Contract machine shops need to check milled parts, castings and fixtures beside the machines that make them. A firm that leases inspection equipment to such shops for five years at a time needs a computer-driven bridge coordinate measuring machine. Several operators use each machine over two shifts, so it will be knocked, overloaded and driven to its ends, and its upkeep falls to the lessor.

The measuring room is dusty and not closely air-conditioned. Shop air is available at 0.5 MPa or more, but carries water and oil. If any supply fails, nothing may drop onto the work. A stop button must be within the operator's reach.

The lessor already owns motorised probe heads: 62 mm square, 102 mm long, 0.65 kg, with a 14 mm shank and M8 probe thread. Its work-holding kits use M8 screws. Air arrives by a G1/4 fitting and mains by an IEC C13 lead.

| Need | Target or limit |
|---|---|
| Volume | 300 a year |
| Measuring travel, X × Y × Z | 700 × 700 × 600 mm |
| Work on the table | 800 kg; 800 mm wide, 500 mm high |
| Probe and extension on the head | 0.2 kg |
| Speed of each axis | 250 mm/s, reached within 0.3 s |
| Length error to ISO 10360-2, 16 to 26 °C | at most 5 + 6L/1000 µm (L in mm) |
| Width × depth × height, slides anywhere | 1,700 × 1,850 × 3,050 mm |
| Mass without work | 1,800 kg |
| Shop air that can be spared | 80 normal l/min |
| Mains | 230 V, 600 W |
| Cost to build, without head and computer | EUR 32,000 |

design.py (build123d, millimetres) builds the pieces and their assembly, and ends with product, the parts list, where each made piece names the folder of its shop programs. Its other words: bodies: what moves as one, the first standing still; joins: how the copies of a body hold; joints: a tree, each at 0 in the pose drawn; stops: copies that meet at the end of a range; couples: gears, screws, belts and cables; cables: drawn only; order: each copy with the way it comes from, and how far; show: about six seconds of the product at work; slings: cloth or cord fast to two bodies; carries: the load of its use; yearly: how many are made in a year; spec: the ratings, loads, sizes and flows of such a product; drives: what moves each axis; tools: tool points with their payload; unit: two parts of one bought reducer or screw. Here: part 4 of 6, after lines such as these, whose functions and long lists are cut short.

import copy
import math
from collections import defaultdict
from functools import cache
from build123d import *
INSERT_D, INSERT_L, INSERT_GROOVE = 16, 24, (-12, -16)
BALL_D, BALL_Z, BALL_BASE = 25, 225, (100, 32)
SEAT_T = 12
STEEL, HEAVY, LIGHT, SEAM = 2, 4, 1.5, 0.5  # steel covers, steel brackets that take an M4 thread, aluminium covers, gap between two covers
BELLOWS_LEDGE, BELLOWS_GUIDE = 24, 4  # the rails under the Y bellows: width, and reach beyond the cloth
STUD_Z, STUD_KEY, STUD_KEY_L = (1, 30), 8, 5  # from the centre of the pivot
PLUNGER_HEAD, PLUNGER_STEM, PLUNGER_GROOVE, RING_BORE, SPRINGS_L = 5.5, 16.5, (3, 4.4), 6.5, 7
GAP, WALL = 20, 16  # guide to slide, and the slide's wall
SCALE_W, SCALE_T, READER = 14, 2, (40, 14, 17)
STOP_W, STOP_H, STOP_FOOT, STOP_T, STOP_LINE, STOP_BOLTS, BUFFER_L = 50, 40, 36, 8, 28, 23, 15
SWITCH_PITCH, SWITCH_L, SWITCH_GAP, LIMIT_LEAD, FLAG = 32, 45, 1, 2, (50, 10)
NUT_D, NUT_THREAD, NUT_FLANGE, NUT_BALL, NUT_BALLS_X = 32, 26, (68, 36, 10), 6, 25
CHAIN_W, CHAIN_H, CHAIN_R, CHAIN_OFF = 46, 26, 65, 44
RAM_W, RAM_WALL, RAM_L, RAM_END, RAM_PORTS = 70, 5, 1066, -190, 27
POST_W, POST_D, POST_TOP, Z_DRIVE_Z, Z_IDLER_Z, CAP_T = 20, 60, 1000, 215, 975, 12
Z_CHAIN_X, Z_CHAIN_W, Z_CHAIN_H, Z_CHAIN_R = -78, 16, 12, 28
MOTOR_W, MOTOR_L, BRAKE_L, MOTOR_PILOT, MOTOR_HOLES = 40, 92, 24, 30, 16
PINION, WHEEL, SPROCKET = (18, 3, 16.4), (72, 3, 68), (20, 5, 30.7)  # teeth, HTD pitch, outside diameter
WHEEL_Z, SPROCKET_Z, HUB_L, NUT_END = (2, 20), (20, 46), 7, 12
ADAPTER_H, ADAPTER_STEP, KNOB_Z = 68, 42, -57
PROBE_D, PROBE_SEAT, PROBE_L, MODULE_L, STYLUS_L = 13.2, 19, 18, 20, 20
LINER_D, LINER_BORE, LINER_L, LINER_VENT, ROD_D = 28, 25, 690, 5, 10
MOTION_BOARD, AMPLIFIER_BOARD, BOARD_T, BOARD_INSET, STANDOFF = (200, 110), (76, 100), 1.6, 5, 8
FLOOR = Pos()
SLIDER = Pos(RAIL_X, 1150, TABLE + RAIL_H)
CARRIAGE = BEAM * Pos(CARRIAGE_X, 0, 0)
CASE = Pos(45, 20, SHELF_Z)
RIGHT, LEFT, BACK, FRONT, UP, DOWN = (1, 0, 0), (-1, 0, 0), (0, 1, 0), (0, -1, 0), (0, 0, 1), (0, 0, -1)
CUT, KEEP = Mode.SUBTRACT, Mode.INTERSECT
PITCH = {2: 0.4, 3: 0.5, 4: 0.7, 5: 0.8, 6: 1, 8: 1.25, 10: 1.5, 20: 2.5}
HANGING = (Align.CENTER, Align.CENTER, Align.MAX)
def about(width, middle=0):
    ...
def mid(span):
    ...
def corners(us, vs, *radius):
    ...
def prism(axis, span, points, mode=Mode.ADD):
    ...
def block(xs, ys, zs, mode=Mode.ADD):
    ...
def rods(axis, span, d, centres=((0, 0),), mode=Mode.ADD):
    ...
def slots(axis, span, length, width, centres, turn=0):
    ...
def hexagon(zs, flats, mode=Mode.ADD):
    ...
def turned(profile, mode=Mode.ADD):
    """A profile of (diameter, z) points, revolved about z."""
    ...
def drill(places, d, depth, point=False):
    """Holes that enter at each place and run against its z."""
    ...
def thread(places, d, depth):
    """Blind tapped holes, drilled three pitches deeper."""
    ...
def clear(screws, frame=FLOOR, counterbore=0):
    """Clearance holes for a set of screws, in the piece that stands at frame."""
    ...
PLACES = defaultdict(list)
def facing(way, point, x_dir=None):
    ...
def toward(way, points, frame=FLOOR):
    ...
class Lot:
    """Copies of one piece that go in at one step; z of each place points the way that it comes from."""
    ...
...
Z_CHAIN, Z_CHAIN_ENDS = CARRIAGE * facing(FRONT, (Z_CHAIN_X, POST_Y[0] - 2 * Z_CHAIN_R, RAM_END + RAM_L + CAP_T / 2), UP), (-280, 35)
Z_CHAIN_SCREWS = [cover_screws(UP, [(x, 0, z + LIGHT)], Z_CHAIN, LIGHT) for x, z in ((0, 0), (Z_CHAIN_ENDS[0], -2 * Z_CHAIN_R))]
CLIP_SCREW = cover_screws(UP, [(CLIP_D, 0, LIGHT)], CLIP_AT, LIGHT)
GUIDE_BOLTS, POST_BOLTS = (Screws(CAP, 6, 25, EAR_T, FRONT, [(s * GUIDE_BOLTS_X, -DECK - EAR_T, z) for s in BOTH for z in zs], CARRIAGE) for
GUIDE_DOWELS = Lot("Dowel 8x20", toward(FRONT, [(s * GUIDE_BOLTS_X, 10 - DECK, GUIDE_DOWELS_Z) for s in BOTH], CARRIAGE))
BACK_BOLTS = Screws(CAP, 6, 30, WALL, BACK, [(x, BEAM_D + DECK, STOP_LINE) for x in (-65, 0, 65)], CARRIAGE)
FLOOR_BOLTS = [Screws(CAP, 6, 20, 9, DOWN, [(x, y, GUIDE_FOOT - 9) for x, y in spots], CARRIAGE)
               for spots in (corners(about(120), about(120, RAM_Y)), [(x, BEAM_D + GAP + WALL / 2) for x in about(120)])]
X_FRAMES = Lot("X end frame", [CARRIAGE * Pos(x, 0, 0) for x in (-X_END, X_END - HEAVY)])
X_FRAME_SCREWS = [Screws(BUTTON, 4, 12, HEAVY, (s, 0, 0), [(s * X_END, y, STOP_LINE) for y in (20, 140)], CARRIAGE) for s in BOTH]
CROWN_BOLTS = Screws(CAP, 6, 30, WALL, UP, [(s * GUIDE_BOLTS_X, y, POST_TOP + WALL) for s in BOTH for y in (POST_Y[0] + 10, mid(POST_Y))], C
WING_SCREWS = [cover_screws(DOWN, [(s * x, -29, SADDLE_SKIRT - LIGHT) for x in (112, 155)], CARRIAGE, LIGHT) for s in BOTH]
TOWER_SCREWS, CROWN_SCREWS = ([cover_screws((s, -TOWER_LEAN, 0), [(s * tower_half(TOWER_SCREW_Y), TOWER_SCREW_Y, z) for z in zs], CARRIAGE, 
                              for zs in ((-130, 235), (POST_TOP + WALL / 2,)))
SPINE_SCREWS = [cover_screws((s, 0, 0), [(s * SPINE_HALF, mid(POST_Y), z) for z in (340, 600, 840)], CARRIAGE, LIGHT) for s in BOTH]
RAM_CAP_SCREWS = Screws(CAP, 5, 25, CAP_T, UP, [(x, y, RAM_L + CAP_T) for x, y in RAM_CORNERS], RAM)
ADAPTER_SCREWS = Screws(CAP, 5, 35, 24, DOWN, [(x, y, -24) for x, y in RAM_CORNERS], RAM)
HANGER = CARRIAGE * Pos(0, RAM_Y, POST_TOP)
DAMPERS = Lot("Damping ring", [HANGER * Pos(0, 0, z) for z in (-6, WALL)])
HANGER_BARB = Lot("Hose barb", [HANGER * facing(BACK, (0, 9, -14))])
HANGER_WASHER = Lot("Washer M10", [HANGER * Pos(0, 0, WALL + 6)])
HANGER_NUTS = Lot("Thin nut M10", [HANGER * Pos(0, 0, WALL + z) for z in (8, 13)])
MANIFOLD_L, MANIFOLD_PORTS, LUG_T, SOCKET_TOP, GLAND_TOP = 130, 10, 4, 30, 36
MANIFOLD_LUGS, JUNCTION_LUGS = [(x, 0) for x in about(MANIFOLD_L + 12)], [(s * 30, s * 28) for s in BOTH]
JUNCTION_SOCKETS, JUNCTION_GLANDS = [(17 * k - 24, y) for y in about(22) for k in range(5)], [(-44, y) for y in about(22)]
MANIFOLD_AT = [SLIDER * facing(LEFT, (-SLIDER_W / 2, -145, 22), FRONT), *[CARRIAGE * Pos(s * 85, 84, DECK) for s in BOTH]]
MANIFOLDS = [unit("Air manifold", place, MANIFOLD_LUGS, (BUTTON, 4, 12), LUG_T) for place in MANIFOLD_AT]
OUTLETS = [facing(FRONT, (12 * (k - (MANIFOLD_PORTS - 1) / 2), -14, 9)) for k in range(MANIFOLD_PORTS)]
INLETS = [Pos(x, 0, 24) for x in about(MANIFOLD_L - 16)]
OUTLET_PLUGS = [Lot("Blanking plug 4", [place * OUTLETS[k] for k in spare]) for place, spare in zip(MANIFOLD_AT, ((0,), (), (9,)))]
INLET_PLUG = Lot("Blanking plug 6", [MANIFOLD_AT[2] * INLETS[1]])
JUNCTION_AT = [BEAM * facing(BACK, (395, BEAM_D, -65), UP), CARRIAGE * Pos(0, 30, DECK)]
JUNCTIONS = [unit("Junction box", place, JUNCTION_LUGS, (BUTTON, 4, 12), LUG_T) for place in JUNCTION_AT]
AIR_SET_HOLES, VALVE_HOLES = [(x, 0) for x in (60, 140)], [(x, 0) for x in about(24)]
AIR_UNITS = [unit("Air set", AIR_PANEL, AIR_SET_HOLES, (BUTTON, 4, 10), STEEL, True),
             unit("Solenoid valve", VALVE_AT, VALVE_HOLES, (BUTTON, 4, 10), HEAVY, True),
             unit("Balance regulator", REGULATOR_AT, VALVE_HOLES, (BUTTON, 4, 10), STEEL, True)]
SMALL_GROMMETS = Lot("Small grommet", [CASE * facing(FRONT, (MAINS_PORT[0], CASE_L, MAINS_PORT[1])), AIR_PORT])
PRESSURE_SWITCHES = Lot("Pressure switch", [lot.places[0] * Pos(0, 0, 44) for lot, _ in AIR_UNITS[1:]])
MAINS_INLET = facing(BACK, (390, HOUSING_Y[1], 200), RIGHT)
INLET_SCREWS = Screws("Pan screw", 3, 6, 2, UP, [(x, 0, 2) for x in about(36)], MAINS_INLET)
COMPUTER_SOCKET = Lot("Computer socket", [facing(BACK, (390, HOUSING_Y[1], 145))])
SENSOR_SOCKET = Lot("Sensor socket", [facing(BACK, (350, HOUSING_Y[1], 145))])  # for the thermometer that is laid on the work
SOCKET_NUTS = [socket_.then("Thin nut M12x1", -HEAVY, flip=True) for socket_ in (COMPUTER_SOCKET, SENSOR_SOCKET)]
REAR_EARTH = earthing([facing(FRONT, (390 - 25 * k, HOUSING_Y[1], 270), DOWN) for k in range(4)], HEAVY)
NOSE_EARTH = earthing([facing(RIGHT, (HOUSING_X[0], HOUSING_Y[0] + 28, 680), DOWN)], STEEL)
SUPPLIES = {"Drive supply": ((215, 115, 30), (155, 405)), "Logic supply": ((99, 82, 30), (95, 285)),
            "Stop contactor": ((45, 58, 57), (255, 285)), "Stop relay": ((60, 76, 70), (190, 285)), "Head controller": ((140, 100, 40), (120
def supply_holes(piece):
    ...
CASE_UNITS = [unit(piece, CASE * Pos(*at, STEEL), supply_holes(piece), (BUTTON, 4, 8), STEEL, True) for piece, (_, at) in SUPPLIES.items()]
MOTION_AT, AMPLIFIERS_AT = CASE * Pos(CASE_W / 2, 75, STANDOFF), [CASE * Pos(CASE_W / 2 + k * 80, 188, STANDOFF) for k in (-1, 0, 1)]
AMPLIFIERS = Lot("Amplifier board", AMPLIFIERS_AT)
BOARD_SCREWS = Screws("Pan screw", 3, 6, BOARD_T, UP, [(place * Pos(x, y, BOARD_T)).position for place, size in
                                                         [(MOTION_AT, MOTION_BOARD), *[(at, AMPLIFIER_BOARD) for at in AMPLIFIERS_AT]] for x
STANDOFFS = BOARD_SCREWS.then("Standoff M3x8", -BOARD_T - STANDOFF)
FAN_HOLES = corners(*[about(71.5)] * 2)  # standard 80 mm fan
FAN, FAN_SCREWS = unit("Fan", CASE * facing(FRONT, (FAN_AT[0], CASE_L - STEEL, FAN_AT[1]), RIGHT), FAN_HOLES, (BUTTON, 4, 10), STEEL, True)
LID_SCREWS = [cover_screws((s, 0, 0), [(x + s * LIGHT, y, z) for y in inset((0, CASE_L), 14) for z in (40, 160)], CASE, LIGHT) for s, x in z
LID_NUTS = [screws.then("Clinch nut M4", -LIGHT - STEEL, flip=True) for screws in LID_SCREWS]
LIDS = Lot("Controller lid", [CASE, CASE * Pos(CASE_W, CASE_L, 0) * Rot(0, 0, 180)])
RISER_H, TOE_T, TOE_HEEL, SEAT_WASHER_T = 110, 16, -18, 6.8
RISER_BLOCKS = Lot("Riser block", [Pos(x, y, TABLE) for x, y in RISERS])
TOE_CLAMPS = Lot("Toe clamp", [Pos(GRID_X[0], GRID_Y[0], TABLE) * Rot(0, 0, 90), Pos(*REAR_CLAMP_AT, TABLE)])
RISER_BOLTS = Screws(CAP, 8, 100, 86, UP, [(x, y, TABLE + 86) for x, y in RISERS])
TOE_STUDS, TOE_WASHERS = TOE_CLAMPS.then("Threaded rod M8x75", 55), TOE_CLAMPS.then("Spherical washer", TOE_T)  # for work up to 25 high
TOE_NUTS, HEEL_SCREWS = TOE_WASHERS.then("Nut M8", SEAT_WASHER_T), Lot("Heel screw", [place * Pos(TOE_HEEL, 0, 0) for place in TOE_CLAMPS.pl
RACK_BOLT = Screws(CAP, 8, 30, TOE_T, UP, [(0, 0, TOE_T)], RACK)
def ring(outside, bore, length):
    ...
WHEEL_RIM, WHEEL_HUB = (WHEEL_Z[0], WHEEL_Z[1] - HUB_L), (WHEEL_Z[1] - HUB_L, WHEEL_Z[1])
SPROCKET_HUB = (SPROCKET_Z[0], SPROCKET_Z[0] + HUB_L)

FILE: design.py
def make_mains_inlet():
    with BuildPart() as inlet:
        prism("z", (0, 2), corners(about(44), about(35), 4))
        block(about(27.5), about(31.5), (-28, 0))
        clear(INLET_SCREWS, MAINS_INLET)
        prism("z", (-14, 2), [(-12, -3), (12, -3), (12, 8), (7, 13), (-7, 13), (-12, 8)], CUT)
    return inlet.part


def make_air_set():
    """Lockout valve, filter, mist separator and regulator with gauge, each 40 wide; the G1/4 inlet is in its end."""
    with BuildPart() as air:
        block((0, 160), about(40), (0, 44))
        rods("x", (-6, 0), 19, [(0, 22)])
        rods("y", (20, 50), 30, [(20, 22), (140, 22)])
        rods("y", (-95, -20), 36, [(60, 22), (100, 22)])
        rods("y", (-108, -95), 10, [(60, 22), (100, 22)])
        rods("z", (44, 62), 38, [(140, 0)])
        rods("x", (160, 172), 12, [(0, 22)])
        drill([facing(LEFT, (-6, 0, 22))], 11.4, 14)
        drill(toward(DOWN, [(x, y, 0) for x, y in AIR_SET_HOLES]), 4, 10)
    return air.part


def valve_body():
    block(about(40), about(40), (0, 44))
    rods("x", about(60), 12, [(0, 22)])
    drill(toward(DOWN, [(x, y, 0) for x, y in VALVE_HOLES]), 4, 10)
    drill([Pos(0, 0, 44)], 10, 10)


def make_solenoid_valve():
    with BuildPart() as valve:
        valve_body()
        block(about(28), (20, 58), (8, 36))
    return valve.part


def make_balance_regulator():
    with BuildPart() as regulator:
        valve_body()
        rods("y", (20, 45), 36, [(0, 22)])
        rods("y", (45, 65), 22, [(0, 22)])
    return regulator.part


@cache
def make_pressure_switch():
    with BuildPart() as switch:
        rods("z", (-8, 0), 10)
        hexagon((0, 8), 19)
        rods("z", (8, 40), 24)
    return switch.part


@cache
def make_air_manifold():
    """Ten push-in outlets for 4 mm hose in its side, a 6 mm port in its top at each end."""
    with BuildPart() as manifold:
        block(about(MANIFOLD_L), about(16), (0, 18))
        prism("z", (0, LUG_T), corners(about(MANIFOLD_L + 22), about(12), 3))
        for ports, hose in ((OUTLETS, 4), (INLETS, 6)):
            with Locations(*ports):
                Cylinder(hose / 2 + 2.5, 8, align=HANGING)
            drill(ports, hose, 12)
        rods("z", (0, LUG_T), 4.5, MANIFOLD_LUGS, CUT)
    return manifold.part


@cache
def make_blanking_plug(d):
    """A spare port's collet grips it as it would a hose."""
    with BuildPart() as plug:
        turned([(0, -11), (d + 0.04, -11), (d + 0.04, 0), (d + 1.5, 0), (d + 1.5, 10), (0, 10)])
    return plug.part


@cache
def make_panel_socket():
    with BuildPart() as socket:
        turned([(0, -20), (12, -20), (12, 0), (17, 0), (17, 2), (10, 2), (10, -8), (0, -8)])
    return socket.part


@cache
def make_junction_box():
    """The trunks come in by two glands and end on spring terminals; each local lead has a keyed M12 socket."""
    with BuildPart() as box:
        prism("z", (0, 24), corners(about(110), about(44), 4))
        for x, y in JUNCTION_LUGS:
            prism("z", (0, LUG_T), corners(about(14, x), about(20, y - math.copysign(4, y)), 3))
        rods("z", (24, SOCKET_TOP), 12, JUNCTION_SOCKETS)
        rods("z", (24, GLAND_TOP), 19, JUNCTION_GLANDS)
        rods("z", (0, LUG_T), 4.5, JUNCTION_LUGS, CUT)
    return box.part


# ======================================================================================================================
# On the table
# ======================================================================================================================


def make_ball_base():
    d, h = BALL_BASE
    with BuildPart() as base:
        turned([(9, 0), (d - 2, 0), (d, 1), (d, h - 10), (d - 24, h), (9, h)])
    return base.part


def make_ball_post():
    """Its M8 end goes through the base into the table."""
    h, neck = BALL_BASE[1], BALL_Z - BALL_D / 2 + 1
    with BuildPart() as post:
        turned([(0, -14), (6.6, -14), (8, -13.3), (8, h), (27, h), (28, h + 0.5), (28, neck - 42), (16, neck - 34), (8, neck), (4, neck), (4, neck + 7), (0, neck + 7)])
    return post.part


def make_reference_ball():
    with BuildPart() as ball:
        Sphere(BALL_D / 2)
        block(about(BALL_D), about(BALL_D), (-BALL_D, 1 - BALL_D / 2), CUT)
        rods("z", (-BALL_D / 2, 9 - BALL_D / 2), 4.1, mode=CUT)
    return ball.part


@cache
def make_riser_block():
    with BuildPart() as riser:
        prism("z", (0, RISER_H), corners(about(60), about(60), 2))
        clear(RISER_BOLTS, RISER_BLOCKS.places[0], counterbore=RISER_H - RISER_BOLTS.grip)
        thread([Pos(x, y, RISER_H) for x, y in corners(about(40), about(40))], 6, 12)
    return riser.part


@cache
def make_toe_clamp():
    """The heel screw levels it on the work."""
    with BuildPart() as clamp:
        prism("z", (0, TOE_T), [(TOE_HEEL - 12, -17, 4), (60, -17, 4), (85, -8, 4), (85, 8, 4), (60, 17, 4), (TOE_HEEL - 12, 17, 4)])
        slots("z", (0, TOE_T), 49, 9, [(20, 0)])
        drill([Pos(TOE_HEEL, 0, TOE_T)], 8, TOE_T)
    return clamp.part


@cache
def make_heel_screw():
    """Its nylon pad spares the granite."""
    with BuildPart() as screw:
        turned([(0, 0), (6, 0), (6, 2), (8, 2), (8, 42), (0, 42)])
        hexagon((38, 42), 4, CUT)
    return screw.part


def make_module_rack():
    """Six ports for probe modules, on a post."""
    with BuildPart() as rack:
        prism("z", (0, TOE_T), corners(about(54), (-110, 20), 12))
        rods("z", (TOE_T, 60), 46, [(0, -70)])
        rods("z", (60, 125), 22, [(0, -70)])
        prism("y", (-100, 140), [(-26, 125), (26, 125), (26, 135), (8, 158), (-26, 158)])
        for k in range(6):
            block((4, 26), about(16, 36 * k - 70), (131, 158), CUT)
        rods("z", (0, TOE_T), 9, mode=CUT)
        rods("z", (125, 158), 14, [(-3.5, 0)], CUT)
    return rack.part


def make_joystick_box():
    with BuildPart() as box:
        prism("z", (0, 46), [(-36, 0, 10), (36, 0, 10), (36, 190, 34), (-36, 190, 34)])
        fillet(box.edges().group_by(Axis.Z)[-1], 5)
        block((-24, -6), (66, 82), (46, 49))
        block((6, 24), (66, 82), (46, 49))
        rods("y", (-14, 0), 14, [(-14, 26)])
        drill([Pos(0, 30, 46), Pos(0, 145, 46)], 16, 12)
    return box.part


def make_joystick():
    with BuildPart() as stick:
        turned([(0, -10), (16, -10), (16, 0), (54, 0), (54, 5), (42, 7), (44, 12), (32, 14), (34, 19), (22, 21), (24, 26), (12, 30), (12, 36), (28, 40), (24, 66, 4), (0, 66)])
    return stick.part


def make_stop_button():
    with BuildPart() as button:
        turned([(0, -10), (16, -10), (16, 0), (20, 0), (20, 4), (14, 4), (14, 8), (26, 8), (26, 15, 4), (0, 16)])
    return button.part


# ======================================================================================================================
# Standard parts
# ======================================================================================================================

CAP_HEADS = {3: (5.5, 2.5), 4: (7, 3), 5: (8.5, 4), 6: (10, 5), 8: (13, 6), 10: (16, 8)}
NUT_FLATS = {4: 7, 6: 10, 8: 13, 10: 16, 12: 18, 20: 30}

@cache
def make_cap_screw(d, length):
    head, key = CAP_HEADS[d]
    with BuildPart() as screw:
        turned([(0, -length), (d, -length), (d, 0), (head, 0), (head, 0.9 * d), (0.9 * head, d), (0, d)])
        hexagon((0.45 * d, d), key, CUT)
    return screw.part


@cache
def make_button_screw(d, length):
    with BuildPart() as screw:
        turned([(0, -length), (d, -length), (d, 0), (1.9 * d, 0), (1.9 * d, 0.1 * d), (1.55 * d, 0.32 * d), (0.8 * d, 0.55 * d), (0, 0.55 * d)])
        hexagon((0.2 * d, d), 0.6 * d, CUT)
    return screw.part


@cache
def make_pan_screw(d, length):
    with BuildPart() as screw:
        turned([(0, -length), (d, -length), (d, 0), (5.6, 0), (5.6, 1), (3.2, 2.4), (0, 2.4)])
    return screw.part


@cache
def make_set_screw(d, length):
    with BuildPart() as screw:
        rods("z", (-length, 0), d)
        hexagon((-d / 2, 0), d / 2, CUT)
    return screw.part


@cache
def make_jack_screw():
    with BuildPart() as screw:
        rods("z", (-90, 0), 20)
        hexagon((0, HEX_HEAD), NUT_FLATS[20])
    return screw.part


@cache
def make_nut(d, height):
    with BuildPart() as nut:
        hexagon((0, height), NUT_FLATS[d])
        rods("z", (0, height), d, mode=CUT)
    return nut.part


@cache
def make_lock_nut():
    with BuildPart() as nut:
        hexagon((0, 6.8), NUT_FLATS[8])
        turned([(0, 6.8), (12.2, 6.8), (12.2, 8.3), (10.4, 9.2), (0, 9.2)])
        rods("z", (0, 9.2), 8, mode=CUT)
    return nut.part


@cache
def make_rivet_nut():
    with BuildPart() as nut:
        rods("z", (-RIVET_NUT_L, 0), RIVET_NUT_D + 0.04)
        rods("z", (-RIVET_NUT_L, 0), 6, mode=CUT)
    return nut.part


@cache
def make_ring(outside, bore, length):
    """A washer, a standoff or one ring of a bearing."""
    with BuildPart() as washer:
        ring(outside, bore, length)
    return washer.part


@cache
def make_pin(d, length):
    with BuildPart() as pin:
        rods("z", (0, length), d)
    return pin.part


@cache
def make_dowel():
    with BuildPart() as dowel:
        rods("z", (0, 20), 8)
        chamfer(dowel.edges().filter_by(GeomType.CIRCLE), 0.8)
    return dowel.part


@cache
def make_threaded_rod(d, length):
    with BuildPart() as rod:
        rods("z", (-length, 0), d)
    return rod.part


@cache
def make_clinch_nut():
    with BuildPart() as nut:
        turned([(4, -0.9), (5.4, -0.9), (5.4, 0), (7.9, 0), (7.9, 2), (4, 2)])
    return nut.part


@cache
def make_ball(d):
    with BuildPart() as ball:
        Sphere(d / 2)
    return ball.part


# ======================================================================================================================
# Order of assembly; each step also names the link that carries its copies
# ======================================================================================================================

BODIES, JOINS = defaultdict(list), []


def named(what):
    return what.copies if isinstance(what, Lot) else [f"{what}-1"] if isinstance(what, str) else [name for item in what for name in named(item)]


def axis_of(place, way=UP):
    return tuple(round(v, 4) + 0.0 for v in (place * Pos(way)).position - place.position)


def put(body, what, way=UP, travel=100, **more):
    BODIES[body] += named(what)
    return [{"put": named(what), **(more or {"from": way, "travel": travel})}]


def fit(body, *lots, way=UP, travel=40):
    """Each copy goes in along its own axis."""
    steps = []
    for lot in lots:
        BODIES[body] += lot.copies
        for axis in dict.fromkeys(axis_of(place, way) for place in lot.places):
            steps.append({"put": [name for name, place in zip(lot.copies, lot.places) if axis_of(place, way) == axis], "from": axis, "travel": travel})
    return steps


def unit_of(parts, way, travel=100):
    """The parts of one bought unit, each on its own link."""
    for body, what in parts.items():
        BODIES[body] += named(what)
    return [{"put": named(parts.values()), "from": way, "travel": travel}]


def group(name, steps, way=UP, travel=100, **more):
    return [{"group": name, "steps": steps}, {"put": ["@" + name], **(more or {"from": way, "travel": travel})}]


def join(kind, what, to):
    first, second = named(what), named(to)
    JOINS.extend([a, b, kind] for a, b in zip(first, second * len(first) if len(second) == 1 else second))


def lay_pad(body, pads, k, way, travel):
    """A pad takes its orifice and barb on the bench."""
    join("press", pads.orifices[k], pads.pads[k])
    return group(pads.pads.copies[k], put(body, pads.pads[k]) + fit(body, pads.orifices[k], way=DOWN) + fit(body, pads.barbs[k]), way, travel)


def set_pad(body, pads, k):
    """The stud goes in through the wall, and the nut locks the gap. A sprung one is first built up as a cartridge that holds together."""
    stud, out = pads.studs[k], axis_of(pads.seats[k])
    if not pads.cartridges[k]:
        return fit(body, stud, pads.nuts[k])
    plunger, o_ring, springs = pads.cartridges[k]
    return group(stud.copies[0], put(body, plunger) + fit(body, o_ring, springs, stud, travel=20), out, 40) + fit(body, pads.nuts[k])


def lay_pads(body, pads):
    """These lie on their guide, and the slide is lowered over them."""
    return [step for k in range(len(pads.seats)) for step in lay_pad(body, pads, k, UP, 30)]


def set_pads(body, pads):
    return [step for k in range(len(pads.seats)) for step in set_pad(body, pads, k)]


def hang_pads(body, pads, ways, travel=130):
    """One hand slides a pad in along its guide and holds it until the other has set its stud; then the next."""
    return [step for k, way in enumerate(ways) for step in lay_pad(body, pads, k, way, travel) + set_pad(body, pads, k)]


def seat_bearing(bearings, k, fixed, turning, way, housing):
    join("press", bearings.outer[k], housing)
    return unit_of({fixed: bearings.outer[k], turning: bearings.inner[k]}, way, 40)


def housed(drive, body, axis, plate):
    out = axis_of(drive.frame)
    return (put(body, plate) + seat_bearing(drive.bearings, 0, body, f"{axis} shaft", axis_of(drive.frame, DOWN), plate)
            + put(f"{axis} shaft", drive.sleeve, out) + seat_bearing(drive.bearings, 1, body, f"{axis} shaft", out, plate))


def geared(drive, body, axis):
    shaft, rotor = f"{axis} shaft", f"{axis} rotor"
    return (unit_of({body: drive.motor, rotor: drive.rotor}, axis_of(drive.frame, DOWN), 50) + fit(body, drive.motor_screws)
            + fit(rotor, drive.pinion, drive.pinion_screw) + fit(shaft, drive.collar, drive.wheel, drive.wheel_screw, travel=60)
            + put(body, drive.belt, in_place="wound"))


def belt_drive(drive, body, axis):
    shaft, idler, out = f"{axis} shaft", f"{axis} idler", axis_of(drive.frame)
    head = (housed(drive, body, axis, drive.plate) + fit(shaft, drive.spindle, way=DOWN, travel=90) + geared(drive, body, axis)
            + fit(shaft, drive.sprocket, drive.sprocket_screw, drive.washer, drive.nut, travel=60))
    wheel = (put(idler, drive.idler) + seat_bearing(drive.idler_bearings, 0, idler, body, axis_of(drive.frame, DOWN), drive.idler)
             + put(body, drive.idler_ring, out) + seat_bearing(drive.idler_bearings, 1, idler, body, out, drive.idler))
    tail = (put(body, drive.far_plate) + fit(body, drive.axle, drive.axle_washer, drive.axle_nut, drive.jack) + group(f"{axis} idler wheel", wheel, out)
            + fit(body, drive.idler_nut))
    return (group(f"{axis} drive", head, BACK, 200) + fit(body, drive.bolts) + group(f"{axis} return", tail, BACK, 200) + fit(body, drive.far_bolts)
            + put(body, f"{axis} belt", in_place="wound"))


def end_stop(body, stop):
    return put(body, stop.angle, axis_of(stop.frame, BACK), 50) + fit(body, stop.bolts, stop.buffer)


def limit_switches(body, limits):
    return fit(body, limits.switches, limits.nuts, travel=50)


def fixed_units(body, units):
    return [step for lot, screws in units for step in fit(body, lot, screws)]


F, B, C, R = "frame", "bridge", "carriage", "ram"

for member, legs in ((STAND_RAILS[0], (0, 1)), (STAND_RAILS[1], (2, 3)), (STAND_BRACES[0], (0, 2)), (STAND_BRACES[1], (1, 3)), (SILLS[1], (0, 1))):
    join("weld", [STAND_LEGS[k] for k in legs], member)
join("weld", [SOLES, SEATS], [STAND_LEGS, STAND_LEGS, STAND_RAILS[1]])
for tie in SILL_TIES:
    join("weld", SILLS, tie)
join("crimp", LEG_NUTS, [STAND_LEGS[k] for k in (2, 2, 3, 3)])
join("crimp", [*SILL_NUTS, CASE_NUTS], [SILLS[k] for k in (0, 1, 0, 1, 0, 0, 1, 1)])
join("rests", [CUPS, CUSHIONS], [JACKS, CUPS])
for cushion in CUSHIONS:
    join("rests", "Granite table", cushion)
join("glue", ["Granite rail", WORK_INSERTS, DRIVE_INSERTS], "Granite table")
join("glue", [RAIL_INSERTS, LONG_SCALES[0], Y_SWITCHES.flags, THERMOMETERS[0]], "Granite rail")
join("glue", [LONG_SCALES[1], X_SWITCHES.flags, THERMOMETERS[1]], "Beam")
join("glue", ["Z scale", Z_SWITCHES.flags, THERMOMETERS[2]], "Ram")
join("glue", "Reference ball", "Ball post")
join("glue", ["Front bellows", "Rear bellows"] * 2, [Y_FRAMES, "Front bulkhead", "Rear bulkhead"])
join("glue", ["Left bellows", "Right bellows"] * 2, [X_FRAMES, "Left hood", "Right hood"])
join("press", [STANDOFFS, *LID_NUTS], "Controller chassis")
join("press", [RECESS_STUDS, SKIRT_NUTS[0], GLIDE_NUT, GRIP_NUT], "Apron")
join("press", SKIRT_NUTS[1], "Rear cover")
join("press", REAR_EARTH[0], "Rear bulkhead")
join("press", NOSE_EARTH[0], "Housing nose")
join("press", ["Switch boot", "Inlet boot"], ["Power switch", "Mains inlet"])
join("press", PANE_STUDS, "Cabinet front")
join("press", CHAIN_NUTS[0], "Chain tray")
join("press", CHAIN_NUTS[1], "Hood back")
join("press", RAIL_NUTS, [BELLOWS_RAILS[k] for k in (0, 0, 1, 1)] * 2)
join("press", COLUMN_DOWELS, "Slider")
join("press", BEAM_DOWELS, "Column")
join("press", GUIDE_DOWELS, "Saddle")
join("snap", ["Power switch", "Power lamp", "Grommet"], ["Housing nose", "Housing nose", "Controller chassis"])
join("snap", ["Edge guard", SMALL_GROMMETS], ["Front bulkhead", "Controller chassis", "Rear cover"])
for plugs, (manifold, _) in zip(([OUTLET_PLUGS[0]], [OUTLET_PLUGS[2], INLET_PLUG]), MANIFOLDS[::2]):
    join("press", plugs, manifold)  # a push-in collet holds each
join("magnet", "Probe module", "Probe body")
join("rests", "Joystick box", "Granite table")

STAND = (put(F, STAND_LEGS) + put(F, STAND_RAILS) + put(F, STAND_BRACES) + put(F, SEATS) + put(F, SOLES, DOWN) + put(F, SILLS, LEFT) + put(F, SILL_TIES)
         + put(F, FOOT_NUTS, DOWN) + put(F, FEET, DOWN) + fit(F, JACK_NUTS, JACKS, STEADIES, CUPS, CUSHIONS, travel=100)
         + fit(F, LEG_NUTS, CASE_NUTS, *SILL_NUTS) + put(F, OUTRIGGERS, RIGHT) + fit(F, OUTRIGGER_BOLTS))

CONTROLLER = (group("controller", put(F, "Controller chassis") + put(F, STANDOFFS, DOWN) + fit(F, *LID_NUTS) + fixed_units(F, CASE_UNITS + [(FAN, FAN_SCREWS)]) + put(F, ["Grommet", SMALL_GROMMETS[0]], BACK)
                    + put(F, ["Motion board", AMPLIFIERS]) + fit(F, BOARD_SCREWS), UP, 400)
              + fit(F, CASE_BOLTS) + put(F, LIDS[1], UP, 250) + put(F, LIDS[0], LEFT, 200) + fit(F, *LID_SCREWS, travel=15))

GRANITE = group("granite", put(F, "Granite table") + fit(F, WORK_INSERTS, DRIVE_INSERTS) + put(F, "Granite rail") + fit(F, RAIL_INSERTS, LONG_SCALES[0], Y_SWITCHES.flags, THERMOMETERS[0]))

BULKHEADS = (put(F, "Front bulkhead", FRONT, 200) + fit(F, BULKHEAD_BOLTS[0]) + put(F, "Edge guard", FRONT)
             + group("tray", put(F, "Chain tray") + fit(F, CHAIN_NUTS[0]), BACK) + fit(F, TRAY_SCREWS[0])
             + group("rear panel", put(F, "Rear bulkhead") + fixed_units(F, AIR_UNITS[1:2]) + fit(F, PRESSURE_SWITCHES[0]) + put(F, "Mains inlet", BACK) + fit(F, INLET_SCREWS)
                     + put(F, "Inlet boot", FRONT) + fit(F, COMPUTER_SOCKET, SENSOR_SOCKET, *SOCKET_NUTS) + fit(F, REAR_EARTH[0], way=DOWN) + fit(F, *REAR_EARTH[1:]), BACK, 300)
             + fit(F, BULKHEAD_BOLTS[1]) + fit(F, TRAY_SCREWS[1]))

Y_SCREW = (unit_of({"Y shaft": "Ball screw", B: "Ball nut"}, UP) + put(B, "Nut flange", FRONT, 1200) + put(B, NUT_BALLS[0], BACK, 10) + put(B, ANVILS[0], BACK, 10)
           + put(B, "Nut bracket", BACK, 200) + fit(B, NUT_BALLS[1], ANVILS[1]) + put(B, "Nut cap", FRONT, 1200) + fit(B, NUT_CAP_SCREWS, ANVIL_SCREWS, ANVIL_NUTS)
           + group("screw block", housed(Y_DRIVE, F, "Y", "Screw block"), FRONT) + geared(Y_DRIVE, F, "Y") + fit("Y shaft", Y_DRIVE.washer, Y_DRIVE.nut)
           + group("tail block", put(F, "Tail block") + seat_bearing(TAIL_BEARING, 0, F, "Y shaft", FRONT, "Tail block"), BACK))
Y_SLIDE = (end_stop(F, Y_STOPS[0]) + end_stop(F, Y_STOPS[1]) + lay_pads(B, LIFT_PADS)
           + group("slider and column", put(B, "Slider") + fit(B, COLUMN_DOWELS) + put(B, "Column") + fit(B, COLUMN_BOLTS, BEAM_DOWELS)
                   + fixed_units(B, MANIFOLDS[:1]) + fit(B, OUTLET_PLUGS[0]) + put(B, CHAIN_BRACKETS[0], LEFT) + fit(B, CHAIN_BOLTS[0], travel=15), UP, 200)
           + set_pads(B, LIFT_PADS) + hang_pads(B, FLANK_PADS, [FRONT, BACK] * 2)
           + put(B, PAD_HANGERS, LEFT) + fit(B, PAD_HANGER_BOLTS) + hang_pads(B, HOLD_PADS, [FRONT, BACK])
           + put(B, Y_READER, BACK, 80) + fit(B, Y_READER_SCREWS) + limit_switches(B, Y_SWITCHES) + put(B, Y_FRAMES) + fit(B, *Y_FRAME_SCREWS)
           + group("Y screw", Y_SCREW, RIGHT, 200) + fit(F, BLOCK_BOLTS, TAIL_BOLTS, travel=110) + fit(B, NUT_BRACKET_BOLTS, travel=120)
           + put(F, "Belt guard", FRONT) + fit(F, GUARD_SCREWS))

BRIDGE = (lay_pads(B, LEG_PAD) + group("leg", put(B, LEG_BLOCKS[0]) + set_pads(B, LEG_PAD) + put(B, "Leg") + put(B, LEG_BLOCKS[1]) + fit(B, *LEG_SCREWS))
          + put(B, "Beam") + fit(B, BEAM_BOLTS, LEG_BOLTS, travel=160) + fit(B, BEAM_CAPS, *BEAM_CAP_SCREWS, LONG_SCALES[1], X_SWITCHES.flags, THERMOMETERS[1])
          + fixed_units(B, JUNCTIONS[:1]) + end_stop(B, X_STOPS[0]) + end_stop(B, X_STOPS[1]))

X_SLIDE = (lay_pads(C, TOP_PADS)
           + group("saddle", put(C, "Saddle") + put(C, X_FRAMES) + fit(C, *X_FRAME_SCREWS) + fixed_units(C, MANIFOLDS[1:] + JUNCTIONS[1:]) + put(C, "Belt post")
                   + fit(C, BELT_POST_BOLTS, OUTLET_PLUGS[2], INLET_PLUG, GUIDE_DOWELS, BELT_ANCHORS[0], X_ANCHOR_SCREWS, travel=15)
                   + put(C, "Cable clip") + fit(C, CLIP_SCREW), UP, 200)
           + set_pads(C, TOP_PADS) + hang_pads(C, FACE_PADS, [LEFT, RIGHT])
           + put(C, "Back plate", BACK) + fit(C, BACK_BOLTS) + hang_pads(C, REAR_PAD, [DOWN]) + limit_switches(C, X_SWITCHES)
           + put(C, CHAIN_BRACKETS[1], BACK) + fit(C, CHAIN_BOLTS[1]) + belt_drive(X_BELT, B, "X")
           + put(C, BELT_CLAMPS[0], path=[(0, 0, 3), (0, 60, 0)]) + fit(C, X_CLAMP_SCREWS))

QUILL = (put(C, "Z guide") + put(C, Z_READER, UP, 300) + fit(C, Z_READER_SCREWS)
         + group("ram", put(R, "Ram") + put(R, "Z scale", RIGHT) + fit(R, Z_SWITCHES.flags, THERMOMETERS[2]), UP, 600)
         + hang_pads(C, LOW_PADS, [DOWN] * 4) + hang_pads(C, HIGH_PADS, [UP] * 5) + limit_switches(C, Z_SWITCHES))
Z_SLIDE = (group("quill", QUILL, FRONT, 200) + fit(C, GUIDE_BOLTS)
           + group("floor", put(C, "Floor plate") + put(C, X_READER) + fit(C, X_READER_SCREWS), DOWN) + fit(C, *FLOOR_BOLTS)
           + hang_pads(C, UNDER_PADS, [RIGHT] * 3, 280)
           + group("counterbalance", unit_of({R: "Cylinder liner", C: "Cylinder rod"}, UP) + put(R, "Ram cap", UP, 200)
                   + fit(R, BELT_ANCHORS[1], Z_ANCHOR_SCREWS) + fit(C, HANGER_BARB), UP, 800) + fit(R, RAM_CAP_SCREWS)
           + group("left post", put(C, "Left post") + end_stop(C, Z_STOPS[0]) + end_stop(C, Z_STOPS[1]), path=[(0, 0, 30), (-100, 0, 0)])
           + put(C, "Right post") + fit(C, POST_BOLTS)
           + fit(C, DAMPERS[0]) + put(C, "Crown plate") + fit(C, CROWN_BOLTS, DAMPERS[1], HANGER_WASHER, HANGER_NUTS[0], HANGER_NUTS[1])
           + belt_drive(Z_BELT, C, "Z") + put(R, BELT_CLAMPS[1], path=[(3, 0, 0), (0, 80, 0)]) + fit(R, Z_CLAMP_SCREWS, travel=110)
           + put(C, "Z chain", in_place="wound") + fit(R, Z_CHAIN_SCREWS[0]) + fit(C, Z_CHAIN_SCREWS[1]))

UPPER_COVERS = (put(B, STRAPS, BACK, 200) + fit(B, STRAP_BOLTS) + group("hood back", put(B, "Hood back") + fit(B, CHAIN_NUTS[1]), BACK, 200) + fit(B, HOOD_SCREWS[1][1])
                + put(B, "X chain", in_place="wound") + fit(C, CHAIN_SCREWS[1][0]) + fit(B, CHAIN_SCREWS[1][1])
                + put(F, "Y chain", in_place="wound") + fit(B, CHAIN_SCREWS[0][0]) + fit(F, CHAIN_SCREWS[0][1])
                + put(B, "Leg cover", RIGHT) + fit(B, LEG_COVER_SCREWS) + put(B, "Column front cover", FRONT, 600) + put(B, "Column rear cover", BACK, 600) + fit(B, *SHROUD_SCREWS)
                + put(B, ["Left bellows", "Right bellows"], FRONT) + put(B, "Hood lid", RIGHT, 1300) + fit(B, HOOD_SCREWS[1][0])
                + put(B, "Left hood", LEFT, 250) + put(B, "Right hood", RIGHT) + fit(B, *HOOD_SCREWS[0], *HOOD_SCREWS[2])
                + put(C, "Left wing", FRONT, 200) + put(C, "Right wing", FRONT, 200) + fit(C, *WING_SCREWS)
                + put(C, "Left tower side", LEFT, 200) + put(C, "Right tower side", RIGHT, 200) + fit(C, *SPINE_SCREWS)
                + put(C, "Tower cover", FRONT, 250) + fit(C, *TOWER_SCREWS, *CROWN_SCREWS))


def bellows_rail(k, side):
    nuts = [lot[2 * k + j] for lot in RAIL_NUTS for j in (0, 1)]
    return group(BELLOWS_RAILS.copies[k], put(F, BELLOWS_RAILS[k]) + fit(F, *nuts, travel=10), path=[(side * (BELLOWS_LEDGE - 3), 0, 0), (0, 0, 100)])


LOWER_COVERS = (put(F, ["Front bellows", "Rear bellows"], LEFT, 450) + bellows_rail(0, -1) + bellows_rail(1, 1) + fit(F, *RAIL_SCREWS) + put(F, "Inner cover", RIGHT) + fit(F, INNER_SCREWS)
                + group("apron", put(F, "Apron") + fit(F, RECESS_STUDS, way=DOWN) + put(F, "Recess panel", BACK) + fit(F, RECESS_NUTS, *SKIRT_NUTS[0], GLIDE_NUT, GRIP_NUT)
                        + put(F, "Glide", DOWN), FRONT, 200)
                + group("rear cover", put(F, "Rear cover") + fit(F, *SKIRT_NUTS[1]) + fixed_units(F, AIR_UNITS[::2]) + fit(F, PRESSURE_SWITCHES[1])
                        + put(F, SMALL_GROMMETS[1], BACK), BACK, 200) + fit(F, *SKIRT_SCREWS) + put(F, "Cord grip", LEFT, 30) + fit(F, GRIP_SCREW)
                + put(F, "Side cover", RIGHT) + fit(F, *CORNER_SCREWS, SIDE_SCREWS) + put(F, "Outer cover", LEFT, 200) + fit(F, OUTER_SCREWS)
                + put(F, "Cabinet side", LEFT) + fit(F, FLANK_SCREWS)
                + group("door", put(F, "Cabinet front") + fit(F, PANE_STUDS, way=DOWN) + put(F, "Window pane", BACK) + fit(F, PANE_NUTS), FRONT, 200) + fit(F, *DOOR_SCREWS)
                + group("nose", put(F, "Housing nose") + put(F, ["Power switch", "Power lamp"], FRONT) + put(F, "Switch boot", BACK)
                        + fit(F, NOSE_EARTH[0], way=DOWN) + fit(F, *NOSE_EARTH[1:]), FRONT, 200) + fit(F, *NOSE_SCREWS))

PROBING = (put(R, "Head adapter", DOWN) + fit(R, ADAPTER_SCREWS, travel=80) + put(R, "Head socket", LEFT)
           + unit_of({R: "Head body", "swivel": "Head swivel", "wrist": "Head wrist"}, DOWN) + put(R, "Clamp knob", RIGHT)
           + put("wrist", "Probe body", DOWN) + put("wrist", "Probe module", DOWN) + put("wrist", "Stylus", DOWN))

FIXTURES = (put(F, "Ball base") + put(F, "Ball post") + put(F, "Reference ball") + put(F, [RISER_BLOCKS, TOE_CLAMPS, "Module rack"])
            + fit(F, RISER_BOLTS, TOE_STUDS, travel=140) + put(F, TOE_WASHERS, path=[(0, 0, 200), (0, -1200, 0)])
            + fit(F, TOE_NUTS, HEEL_SCREWS, RACK_BOLT, travel=60) + unit_of({F: ["Joystick box", "Joystick", "Stop button"]}, UP))

ORDER = STAND + CONTROLLER + GRANITE + Y_SLIDE + BULKHEADS + BRIDGE + X_SLIDE + Z_SLIDE + UPPER_COVERS + LOWER_COVERS + PROBING + FIXTURES


# ======================================================================================================================
# Parts list
# ======================================================================================================================


def threads(male, d, pitch, length, places=(FLOOR,)):
    """Threads that start at each place and run against its z."""
    return [{"male": male, "d": d, "pitch": pitch, "from": list(place.position), "to": list((place * Pos(0, 0, -length)).position)} for place in places]


def stud_holes(frame, *sets):
    return [hole for pads in sets for hole in threads(False, 12, 1, pads.wall, [frame.inverse() * seat * Pos(0, 0, GAP + pads.wall) for seat in pads.seats])]


def switch_holes(frame, limits):
    return threads(False, 8, 1, limits.wall, limits.nuts.seen_from(frame))


def from_behind(spots):
    return threads(False, 4, PITCH[4], 8, toward(DOWN, [(x, y, 0) for x, y in spots]))


def made(material, finish, *names, **more):
    return {name: {"folder": name.lower().replace(" ", "_"), "material": material, "finish": finish, **more} for name in names}


def bought(sold_as, material, finish, grams, **more):
    return {"bought": sold_as, "material": material, "finish": finish, "grams": grams, **more}


IVORY, GREY, BLACK = "#d9d4c4 paint", "#4a4d50 paint", "black plastic"
BARE, HARD_COAT, BLACKENED = "aluminium", "#c9c3b2 anodised aluminium", "blackened steel"
PLATE, EXTRUDED, SHEET, CAST = "aluminium 6061-T6", "aluminium 6063-T6", "aluminium 5052-H32", "aluminium A356"
SCREW_NORMS = {CAP: "ISO4762", BUTTON: "ISO7380", "Pan screw": "ISO7045", SET: "ISO4026", "Thin nut": "ISO4035", "Nut": "ISO4032", "Washer": "ISO7089", STUD: "STUD",
               "Lock nut": "ISO10511", "Earth stud": "STUD", "Clinch nut": "CLINCH", "Standoff": "STANDOFF", "Dowel": "ISO2338", "Ball": "BALL", "Threaded rod": "ROD"}
SERVO = "DC servo motor 48 V 100 W 0.32 Nm with encoder"
BRAKED_SERVO = SERVO + " and 24 V spring-applied brake of 0.6 Nm"
BALL_SCREW, CYLINDER = "rolled ball screw 16 x 20 with nut", "low-friction air cylinder 25 x 640, hollow rod"
HEAD_UNIT, JOYSTICK_UNIT = "motorised indexing probe head PH10T, two servo actuators", "joystick box 24 V with emergency stop button"

MOTOR_THREADS = threads(False, 4, PITCH[4], 10, [Pos(x, y, 0) for x, y in corners(*[about(2 * MOTOR_HOLES)] * 2)])
STUD_THREAD = threads(True, 12, 1, STUD_Z[1] - STUD_KEY_L - STUD_Z[0], [Pos(0, 0, STUD_Z[1] - STUD_KEY_L)])
VALVE_THREADS = from_behind(VALVE_HOLES) + threads(False, 10, 1, 10, [Pos(0, 0, 44)])

MADE = {
    **made("mild steel S235", GREY, "Stand leg", "Stand rail", "Stand brace", "Sill", "Sill tie"),
    **made("mild steel S235", GREY, "Seat plate", threads=threads(False, 20, PITCH[20], SEAT_T, [Pos(0, 0, SEAT_T)])),
    **made("free-cutting steel 11SMnPb30", BLACKENED, "Support cup"),
    **made("rubber NR", "black rubber", "Support cushion"),
    **made("stainless steel 303", "stainless steel", "Table insert", threads=threads(False, 8, PITCH[8], INSERT_L, [Pos(0, 0, -0.3)])),
    **made("steel DC01", IVORY, "Front bulkhead", "Rear bulkhead", "Housing nose", "Outer cover", "Inner cover", "Cabinet front", "Cabinet side", "Apron", "Rear cover", "Side cover"),
    **made("galvanised steel DX51D", "zinc steel", "Outrigger", "Chain tray", "Controller chassis", "Y end frame", "X end frame", "Chain bracket", "Hood strap", "Belt guard",
           "Bellows rail", "Limit flag"),
    **made(SHEET, "#b4b2aa paint", "Recess panel"),
    **made(SHEET, IVORY, "Column front cover", "Column rear cover", "Hood lid", "Hood back", "Left hood", "Right hood", "Left tower side", "Right tower side",
           "Left wing", "Right wing", "Leg cover"),
    **made(SHEET, BARE, "Controller lid"),
    **made("acrylic", "#15161a plastic", "Window pane"),
    **made("ABS", "#d9d4c4 plastic", "Tower cover"),
    **made(PLATE, "#3c3d3a anodised aluminium", "Air pad 80", "Air pad 60", "Air pad 32"),
    **made("steel C45", BLACKENED, "Pad stud", "Preload stud", threads=STUD_THREAD),
    **made(CAST, BARE, "Slider", threads=stud_holes(SLIDER, LIFT_PADS, FLANK_PADS) + switch_holes(SLIDER, Y_SWITCHES)),
    **made(CAST, BARE, "Saddle", threads=stud_holes(CARRIAGE, TOP_PADS, FACE_PADS)),
    **made(CAST, BARE, "Column"),
    **made(EXTRUDED, IVORY, "Leg"),
    **made(EXTRUDED, HARD_COAT, "Beam", "Ram"),
    **made(EXTRUDED, BARE, "Stop angle"),
    **made(EXTRUDED, BARE, "Pad hanger", threads=stud_holes(PAD_HANGERS.places[0], HOLD_PADS)[:1]),
    **made(EXTRUDED, BARE, "Z guide", threads=stud_holes(CARRIAGE, LOW_PADS, HIGH_PADS) + switch_holes(CARRIAGE, Z_SWITCHES)),
    **made(PLATE, BARE, "Leg block", threads=stud_holes(LEG_BLOCKS.places[0], LEG_PAD)),
    **made(PLATE, BARE, "Back plate", threads=stud_holes(CARRIAGE, REAR_PAD) + switch_holes(CARRIAGE, X_SWITCHES)),
    **made(PLATE, IVORY, "Floor plate", threads=stud_holes(CARRIAGE, UNDER_PADS)),
    **made(PLATE, IVORY, "Beam end cap"),
    **made(PLATE, BARE, "Drive plate", "Screw block", "Tail block", "Idler plate", "X idler plate", "Nut bracket", "Nut cap", "Belt clamp", "Belt post", "Left post", "Right post",
           "Crown plate", "Ram cap", "Belt anchor"),
    **made("steel C45", BLACKENED, "Nut flange", "Toe clamp", "Pad plunger"),
    **made("steel C45", "steel", "Drive shaft", "Idler axle", "Preload sleeve"),
    **made("free-cutting steel 11SMnPb30", BLACKENED, "Bearing sleeve", "Shaft collar", "Idler ring", "Ball base"),
    **made(PLATE, "#1c1c1e paint", "Head adapter", threads=threads(False, 6, PITCH[6], 14, [facing(RIGHT, (RAM_W / 2 - 14, 0, KNOB_Z))])),
    **made("stainless steel 303", "stainless steel", "Clamp knob", threads=threads(True, 6, PITCH[6], 20, [Pos(0, 0, 20)])),
    **made("stainless steel 303", "stainless steel", "Ball post", threads=threads(True, 8, PITCH[8], 24, [Pos(0, 0, 10)])),
    **made(PLATE, "#77797a paint", "Riser block"),
    **made("FR4", "green plastic", "Motion board", "Amplifier board"),
}

BOUGHT = {
    **{piece: {"bought": f"{SCREW_NORMS[kind]} {size}"} for piece in PLACES for kind, _, size in [piece.rpartition(" ")] if kind in SCREW_NORMS},
    **{f"Bearing {size} {race}": {"bought": f"BEARING {size}"} for size in (6000, 608) for race in ("outer", "inner")},
    **{f"Bearing 7000 {race}": bought("angular contact ball bearing 7000, 10 x 26 x 8, flush-ground", "bearing steel", "steel", grams) for race, grams in (("outer", 13), ("inner", 6))},
    "Plunger ring": {"bought": f"ORING {RING_BORE}x1"},
    "Clinch stud M4x10": {"bought": "STUD M4x10", "finish": IVORY},
    "Jack screw": {"bought": "ISO4017 M20x90"},
    "Levelling foot": bought("levelling foot M20, 100 across, 20 kN", "steel", "zinc steel", 950, threads=threads(True, 20, PITCH[20], 58, [Pos(0, 0, 90)])),
    "Granite table": bought("granite surface plate, grade 00, with a guide ledge, lapped and drilled", "granite", "#34373a paint", 1085000),
    "Granite rail": bought("granite straight edge, grade 00, lapped on four faces", "granite", "#34373a paint", 26000),
    "Glide": bought("nylon glide foot 32 x 25, M4", "PA6", BLACK, 22, threads=threads(True, 4, PITCH[4], 11, [Pos(0, 0, 36)])),
    "Power switch": bought("rocker switch 2-pole 250 V 10 A, snap-in", "PA6", BLACK, 14),
    "Switch boot": bought("insulating boot for rocker switch", "rubber", "black rubber", 5),
    "Inlet boot": bought("insulating boot for IEC inlet", "rubber", "black rubber", 9),
    "Earth lock washer": bought("toothed lock washer DIN 6798 A 4.3", "spring steel", "zinc steel", 0.2),
    "Earth lug": bought("ring lug M4 for 1.5 mm2", "copper", "tin", 1),
    "Power lamp": bought("panel lamp 230 V 0.3 W, snap-in, with moulded-in sheathed lead", "PC", "#e8e4d8 plastic", 4),
    "Mains inlet": bought("IEC C14 inlet 250 V with 4 A fuse, screw-on", "PA6", BLACK, 22),
    **{side + " bellows": bought(f"pleated way cover, {side.lower()}", "fabric", "black fabric", grams) for side, grams in (("Front", 260), ("Rear", 240), ("Left", 110), ("Right", 120))},
    **{axis + " chain": bought(f"cable chain 46 x 26, bend radius 65, for {axis}", "PA6", BLACK, 350, flexible=True) for axis in "XY"},
    "Z chain": bought("cable chain 16 x 12, bend radius 28, for Z", "PA6", BLACK, 45, flexible=True),
    "Cable clip": bought("P-clip 19", "PA6", BLACK, 3),
    "Hose barb": bought("hose barb M5 for 4 mm hose", "brass", "brass", 2, threads=threads(True, 5, PITCH[5], 4)),
    "Orifice": bought("press-in precision orifice 4 x 4, bore 0.25", "brass", "brass", 0.4),
    "Heavy disc springs": bought("stack of 12 disc springs DIN 2093 8 x 3.2 x 0.5 and a shim of 0.4", "spring steel", BLACKENED, 2),
    "Light disc springs": bought("stack of 14 disc springs DIN 2093 8 x 3.2 x 0.4", "spring steel", BLACKENED, 2),
    "Double disc springs": bought("stack of 6 nested pairs of disc springs DIN 2093 8 x 3.2 x 0.5 and a shim of 0.4", "spring steel", BLACKENED, 2),
    "Anvil": bought("thrust disc 10 x 2, hardened to 60 HRC and lapped", "bearing steel", "steel", 1.2),
    **{f"Blanking plug {d}": bought(f"blanking plug for {d} mm push-in ports", "PBT", "grey plastic", 0.5) for d in (4, 6)},
    "Rivet nut M6": bought("blind rivet nut M6, flush head, knurled", "steel", "zinc steel", 3, threads=threads(False, 6, PITCH[6], RIVET_NUT_L)),
    "Edge guard": bought("rubber edge trim for 4 mm sheet", "rubber", "black rubber", 10),
    "Cord grip": bought("cord grip, P-clip for 6 mm cable", "PA6", BLACK, 1),
    "Heel screw": bought("thrust screw M8 x 40 with nylon pad", "steel", BLACKENED, 12, threads=threads(True, 8, PITCH[8], 40, [Pos(0, 0, 42)])),
    "Spherical washer": bought("spherical washer with seat DIN 6319 C and G, 8.4", "steel", BLACKENED, 17),
    "Temperature sensor": bought("1-wire temperature sensor 3.3 V, 0.1 K, self-adhesive", "aluminium", BLACK, 4),
    "Sensor socket": bought("panel socket M12, 3-way", "brass", "steel", 14, threads=threads(True, 12, 1, 20)),
    "Computer socket": bought("RS-232 panel socket M12, 4-way", "brass", "steel", 14, threads=threads(True, 12, 1, 20)),
    "Long scale": bought("linear scale 20 um with reference mark, 760 long, self-adhesive", "steel", "brass", 160),
    "Z scale": bought("linear scale 20 um with reference mark, 660 long, self-adhesive", "steel", "brass", 140),
    "Read head": bought("optical linear encoder read head 5 V 0.1 um", "zinc", BLACK, 30, threads=threads(False, 3, PITCH[3], 10, [Pos(x, 0, 0) for x in about(24)])),
    "Buffer": bought("polyurethane buffer 15 x 15, 90 Shore A, M6", "TPU", "black rubber", 7, threads=threads(True, 6, PITCH[6], STOP_T)),
    "Proximity switch": bought("inductive proximity switch M8 24 V PNP, normally closed, flush, 1.5 mm", "brass", "steel", 15,
                               threads=threads(True, 8, 1, SWITCH_L, [Pos(0, 0, SWITCH_L)])),
    "Servo motor": bought(SERVO, "aluminium", BLACK, 580, threads=MOTOR_THREADS),
    "Servo motor shaft": bought(SERVO, "steel", "steel", 22),
    "Brake motor": bought(BRAKED_SERVO, "aluminium", BLACK, 780, threads=MOTOR_THREADS),
    "Brake motor shaft": bought(BRAKED_SERVO, "steel", "steel", 22),
    "Ball screw": bought(BALL_SCREW, "steel", "steel", 2000, threads=threads(True, 8, 1, NUT_END, [Pos(0, 0, WHEEL_Z[1] + NUT_END)])),
    "Ball nut": bought(BALL_SCREW, "steel", "steel", 200, threads=threads(True, NUT_THREAD, 1.5, NUT_FLANGE[2], [Pos(0, 0, NUT_BALL / 2 + NUT_FLANGE[2])])),
    **{piece: bought(f"timing pulley HTD {teeth}-{pitch}M", "aluminium", BARE, grams, threads=threads(False, d, PITCH[d], depth, [facing(BACK, (0, hub / 2, mid(zs)))]))
       for piece, (teeth, pitch, _), grams, d, hub, depth, zs in (("Motor pulley", PINION, 7, 3, 16, 4, WHEEL_HUB), ("Reduction pulley", WHEEL, 105, 4, 22, 6, WHEEL_HUB),
                                                                  ("Sprocket", SPROCKET, 36, 4, 22, 6, SPROCKET_HUB))},
    "Idler": bought(f"toothed idler pulley HTD {SPROCKET[0]}-{SPROCKET[1]}M, flanged, bored for two 608 bearings", "aluminium", BARE, 18),
    "Reduction belt": bought("timing belt HTD 285-3M-9", "rubber", "black rubber", 7),
    **{f"{axis} belt": bought(f"open timing belt HTD 5M-15, steel cord, {2 * drive.span + SPROCKET[0] * SPROCKET[1]} long", "rubber", "black rubber", grams)
       for axis, drive, grams in (("X", X_BELT, 140), ("Z", Z_BELT, 95))},
    "Cylinder liner": bought(CYLINDER, "aluminium", BARE, 290, threads=threads(True, 22, 1.5, CAP_T + 4, [Pos(0, 0, CAP_T + 4)])),
    "Cylinder rod": bought(CYLINDER, "stainless steel", "stainless steel", 380,
                           threads=threads(True, ROD_D, PITCH[ROD_D], 16, [Pos(0, 0, WALL + 20)]) + threads(False, 5, PITCH[5], 6, HANGER_BARB.seen_from(HANGER))),
    "Damping ring": bought("polyurethane damping washer 20 x 10 x 6", "TPU", "black rubber", 2),
    "Head socket": bought("14-way probe head socket M12", "brass", BLACK, 15, threads=threads(True, 12, 1, 6)),
    "Head body": bought(HEAD_UNIT, "aluminium", "#1c1c1e paint", 440),
    "Head swivel": bought(HEAD_UNIT, "aluminium", "#1c1c1e paint", 150),
    "Head wrist": bought(HEAD_UNIT, "aluminium", "#2a2a2c paint", 55, threads=threads(False, 8, PITCH[8], 7, [facing(DOWN, (0, 0, -PROBE_SEAT))])),
    "Probe body": bought("touch-trigger probe body TP20, M8", "stainless steel", "stainless steel", 13, threads=threads(True, 8, PITCH[8], 5, [Pos(0, 0, 5)])),
    "Probe module": bought("stylus holder TP20, standard force, with magnet", "stainless steel", "stainless steel", 9,
                           threads=threads(False, 2, PITCH[2], 4, [facing(DOWN, (0, 0, -MODULE_L))])),
    "Stylus": bought("stylus M2, ruby ball 2 x 20", "stainless steel", "stainless steel", 0.5, threads=threads(True, 2, PITCH[2], 3, [Pos(0, 0, 3)])),
    "Grommet": bought("rubber grommet 56", "rubber", "black rubber", 6),
    "Small grommet": bought("rubber grommet 26", "rubber", "black rubber", 3),
    **{piece: bought(sold_as, material, finish, grams, threads=from_behind(supply_holes(piece))) for piece, sold_as, material, finish, grams in (
        ("Drive supply", "switching power supply 230 V to 48 V 7.3 A 350 W", "aluminium", BARE, 760),
        ("Logic supply", "switching power supply 230 V to 24 V 2.2 A 50 W", "aluminium", BARE, 230),
        ("Stop contactor", "contactor 3-pole 20 A DC, coil 24 V 3 W", "PA6", "grey plastic", 220),
        ("Stop relay", "safety relay 24 V 3 W, with contacts that open 0.3 s late", "PA6", "#e0b81e plastic", 240),
        ("Head controller", "probe head controller and probe interface 24 V 15 W", "aluminium", BLACK, 500))},

    "Fan": bought("fan 80 x 25, 24 V 2 W", "PBT", BLACK, 80, threads=from_behind(FAN_HOLES)),
    "Air set": bought("air service unit G1/4: lockout valve, filter, mist separator, regulator 0.4 MPa, gauge", "aluminium", "grey plastic", 900, threads=from_behind(AIR_SET_HOLES)),
    "Solenoid valve": bought("solenoid valve 3/2, 24 V 2 W", "aluminium", "grey plastic", 180, threads=VALVE_THREADS),
    "Balance regulator": bought("precision air regulator 0.01 to 0.4 MPa", "aluminium", "grey plastic", 220, threads=VALVE_THREADS),
    "Pressure switch": bought("pressure switch 24 V, M10 x 1", "brass", BLACK, 60, threads=threads(True, 10, 1, 8)),
    "Air manifold": bought("push-in air manifold, 2 x 6 mm and 10 x 4 mm", "PBT", BLACK, 60),
    "Junction box": bought("signal distribution box, two M16 glands and ten M12 sockets", "PA6", BLACK, 180),
    "Reference ball": bought("ceramic reference ball 25", "ceramic", "white plastic", 32),
    "Module rack": bought("passive stylus changing rack MCR20", "aluminium", "#1c1c1e paint", 1000),
    "Joystick box": bought(JOYSTICK_UNIT, "ABS", "#cfc6ae plastic", 520),
    "Joystick": bought(JOYSTICK_UNIT, "ABS", BLACK, 60),
    "Stop button": bought(JOYSTICK_UNIT, "ABS", "#c0281e plastic", 20),
}


# ======================================================================================================================
# ======================================================================================================================

LEAD, PALE, EARTH, HOSE = "black rubber", "#b9b4a4 plastic", "green-yellow plastic", "#2f6fb5 plastic"
MAINS = "#55585c plastic"
AMPLIFIER_PLUGS = {"supply": (-18, 42), "motor": (17.5, 42), "control": (-12, -42)}
MOTION_PLUGS = {"Y amplifier": (-70, 45), "X amplifier": (0, 45), "Z amplifier": (70, 45), "supply": (-88, 14), "trunk": (14, -46), "Y scale": (-78, -46),
                "Y encoder": (-52, -46), "rail thermometer": (58, -46), "work thermometer": (73, -46), "air": (90, -24), "joystick": (90, 16), "head": (-35, 45),
                "contactor": (32, 45), "stop relay": (50.25, 45), "fan": (-88, -14), "computer": (-19, 45)}


def cable(d, finish, body, start, lead_out, *way):
    """A cable from one mouth to another, which it leaves and enters straight, so far from its first and last corner.
    A name among the corners says which link carries those after it; a fourth number is a corner's own radius."""
    *way, lead_in, end = way
    stops = []
    for item in (start.position, port(start, 0, 0, lead_out), *way, port(end, 0, 0, lead_in), end.position):
        if isinstance(item, str):
            body = item
        else:
            stops.append((body, Vector(tuple(item)[:3]), (*item, 4 * d)[3]))
    legs = [b[1] - a[1] for a, b in zip(stops, stops[1:])]
    room = [leg.length * (0.95 if k in (0, len(legs) - 1) else 0.49) for k, leg in enumerate(legs)]
    through = [[stops[0][0], stops[0][1], legs[0]]]
    for k, (body, corner, radius) in enumerate(stops[1:-1]):
        before, after = legs[k].normalized(), legs[k + 1].normalized()
        reach = min(radius * math.tan(math.radians(before.get_angle(after) / 2)), room[k], room[k + 1])
        through += [[body, corner - before * reach, before], [body, corner + after * reach, after]] if reach > 0.5 else [[body, corner, after]]
    through.append([stops[-1][0], stops[-1][1], legs[-1]])
    return {"d": d, "finish": finish, "through": [[body, [round(v, 1) for v in point], [round(v, 3) for v in heading.normalized()]] for body, point, heading in through]}


def port(place, *point):
    return (place * Pos(*point)).position


def mouth(place, way, *point):
    """Where a lead leaves a piece, and which way."""
    return place * facing(way, point)


def barb(pads, k=0):
    return mouth(pads.barbs.places[k], UP, 0, 0, 9)


def outlet(manifold, k):
    return MANIFOLD_AT[manifold] * OUTLETS[k]


def inlet(manifold, side):
    return MANIFOLD_AT[manifold] * INLETS[side > 0]


def valve_port(place, side):
    return mouth(place, (side, 0, 0), 30 * side, 0, 22)


def socket(junction, k):
    return mouth(JUNCTION_AT[junction], UP, *JUNCTION_SOCKETS[k], SOCKET_TOP)


def gland(junction, k):
    return mouth(JUNCTION_AT[junction], UP, *JUNCTION_GLANDS[k], GLAND_TOP)


def switch_tail(limits, k):
    return mouth(limits.switches.places[k], UP, 0, 0, SWITCH_L + 6)


def reader_tail(lot):
    return mouth(lot.places[0], RIGHT, READER[0] / 2 + 6, 0, -8)


def thermometer(k):
    return mouth(THERMOMETERS.places[k], RIGHT, 10, 0, 3)


def motor_plug(drive, side, length=MOTOR_L):
    return mouth(drive.motor.places[0], (side, 0, 0), 9 * side, MOTOR_W / 2 + 5, 33 - length)


def terminal(piece, y):
    (length, _, height), at = SUPPLIES[piece]
    return CASE * Pos(at[0] + length / 2 - 6, at[1] + y, STEEL + height - 12)


def amplifier(k, plug):
    return AMPLIFIERS_AT[k] * Pos(*AMPLIFIER_PLUGS[plug], BOARD_T)


def motion(plug, y=0):
    return MOTION_AT * Pos(*MOTION_PLUGS[plug], BOARD_T) * Pos(0, y, 0)


def lug(earth, k=0):
    return mouth(earth[2].places[k], RIGHT, 16, 0, 2)


def through(way, x, y, before, after):
    """Straight through a grommet or clip, along its z, between two corners."""
    return port(way, x, y, -before), port(way, x, y, after)


def chain_lane(frame, ends, height, radius, fixed, moving):
    """The way through a cable chain, from a corner before its fixed end to one beyond its moving end."""
    def corners_of(lane, before, after):
        low, high = height / 2 - 2 * radius, height / 2
        bend = [(*port(frame, ends[1] + radius, lane, z), radius) for z in (low, high)]
        return fixed, port(frame, ends[0] - 15 - before, lane, low), moving, *bend, port(frame, -15 - after, lane, high)
    return corners_of


y_chain = chain_lane(Y_CHAIN, Y_CHAIN_ENDS, CHAIN_H, CHAIN_R, F, B)
x_chain = chain_lane(X_CHAIN, X_CHAIN_ENDS, CHAIN_H, CHAIN_R, B, C)
z_chain = chain_lane(Z_CHAIN, Z_CHAIN_ENDS, Z_CHAIN_H, Z_CHAIN_R, C, R)
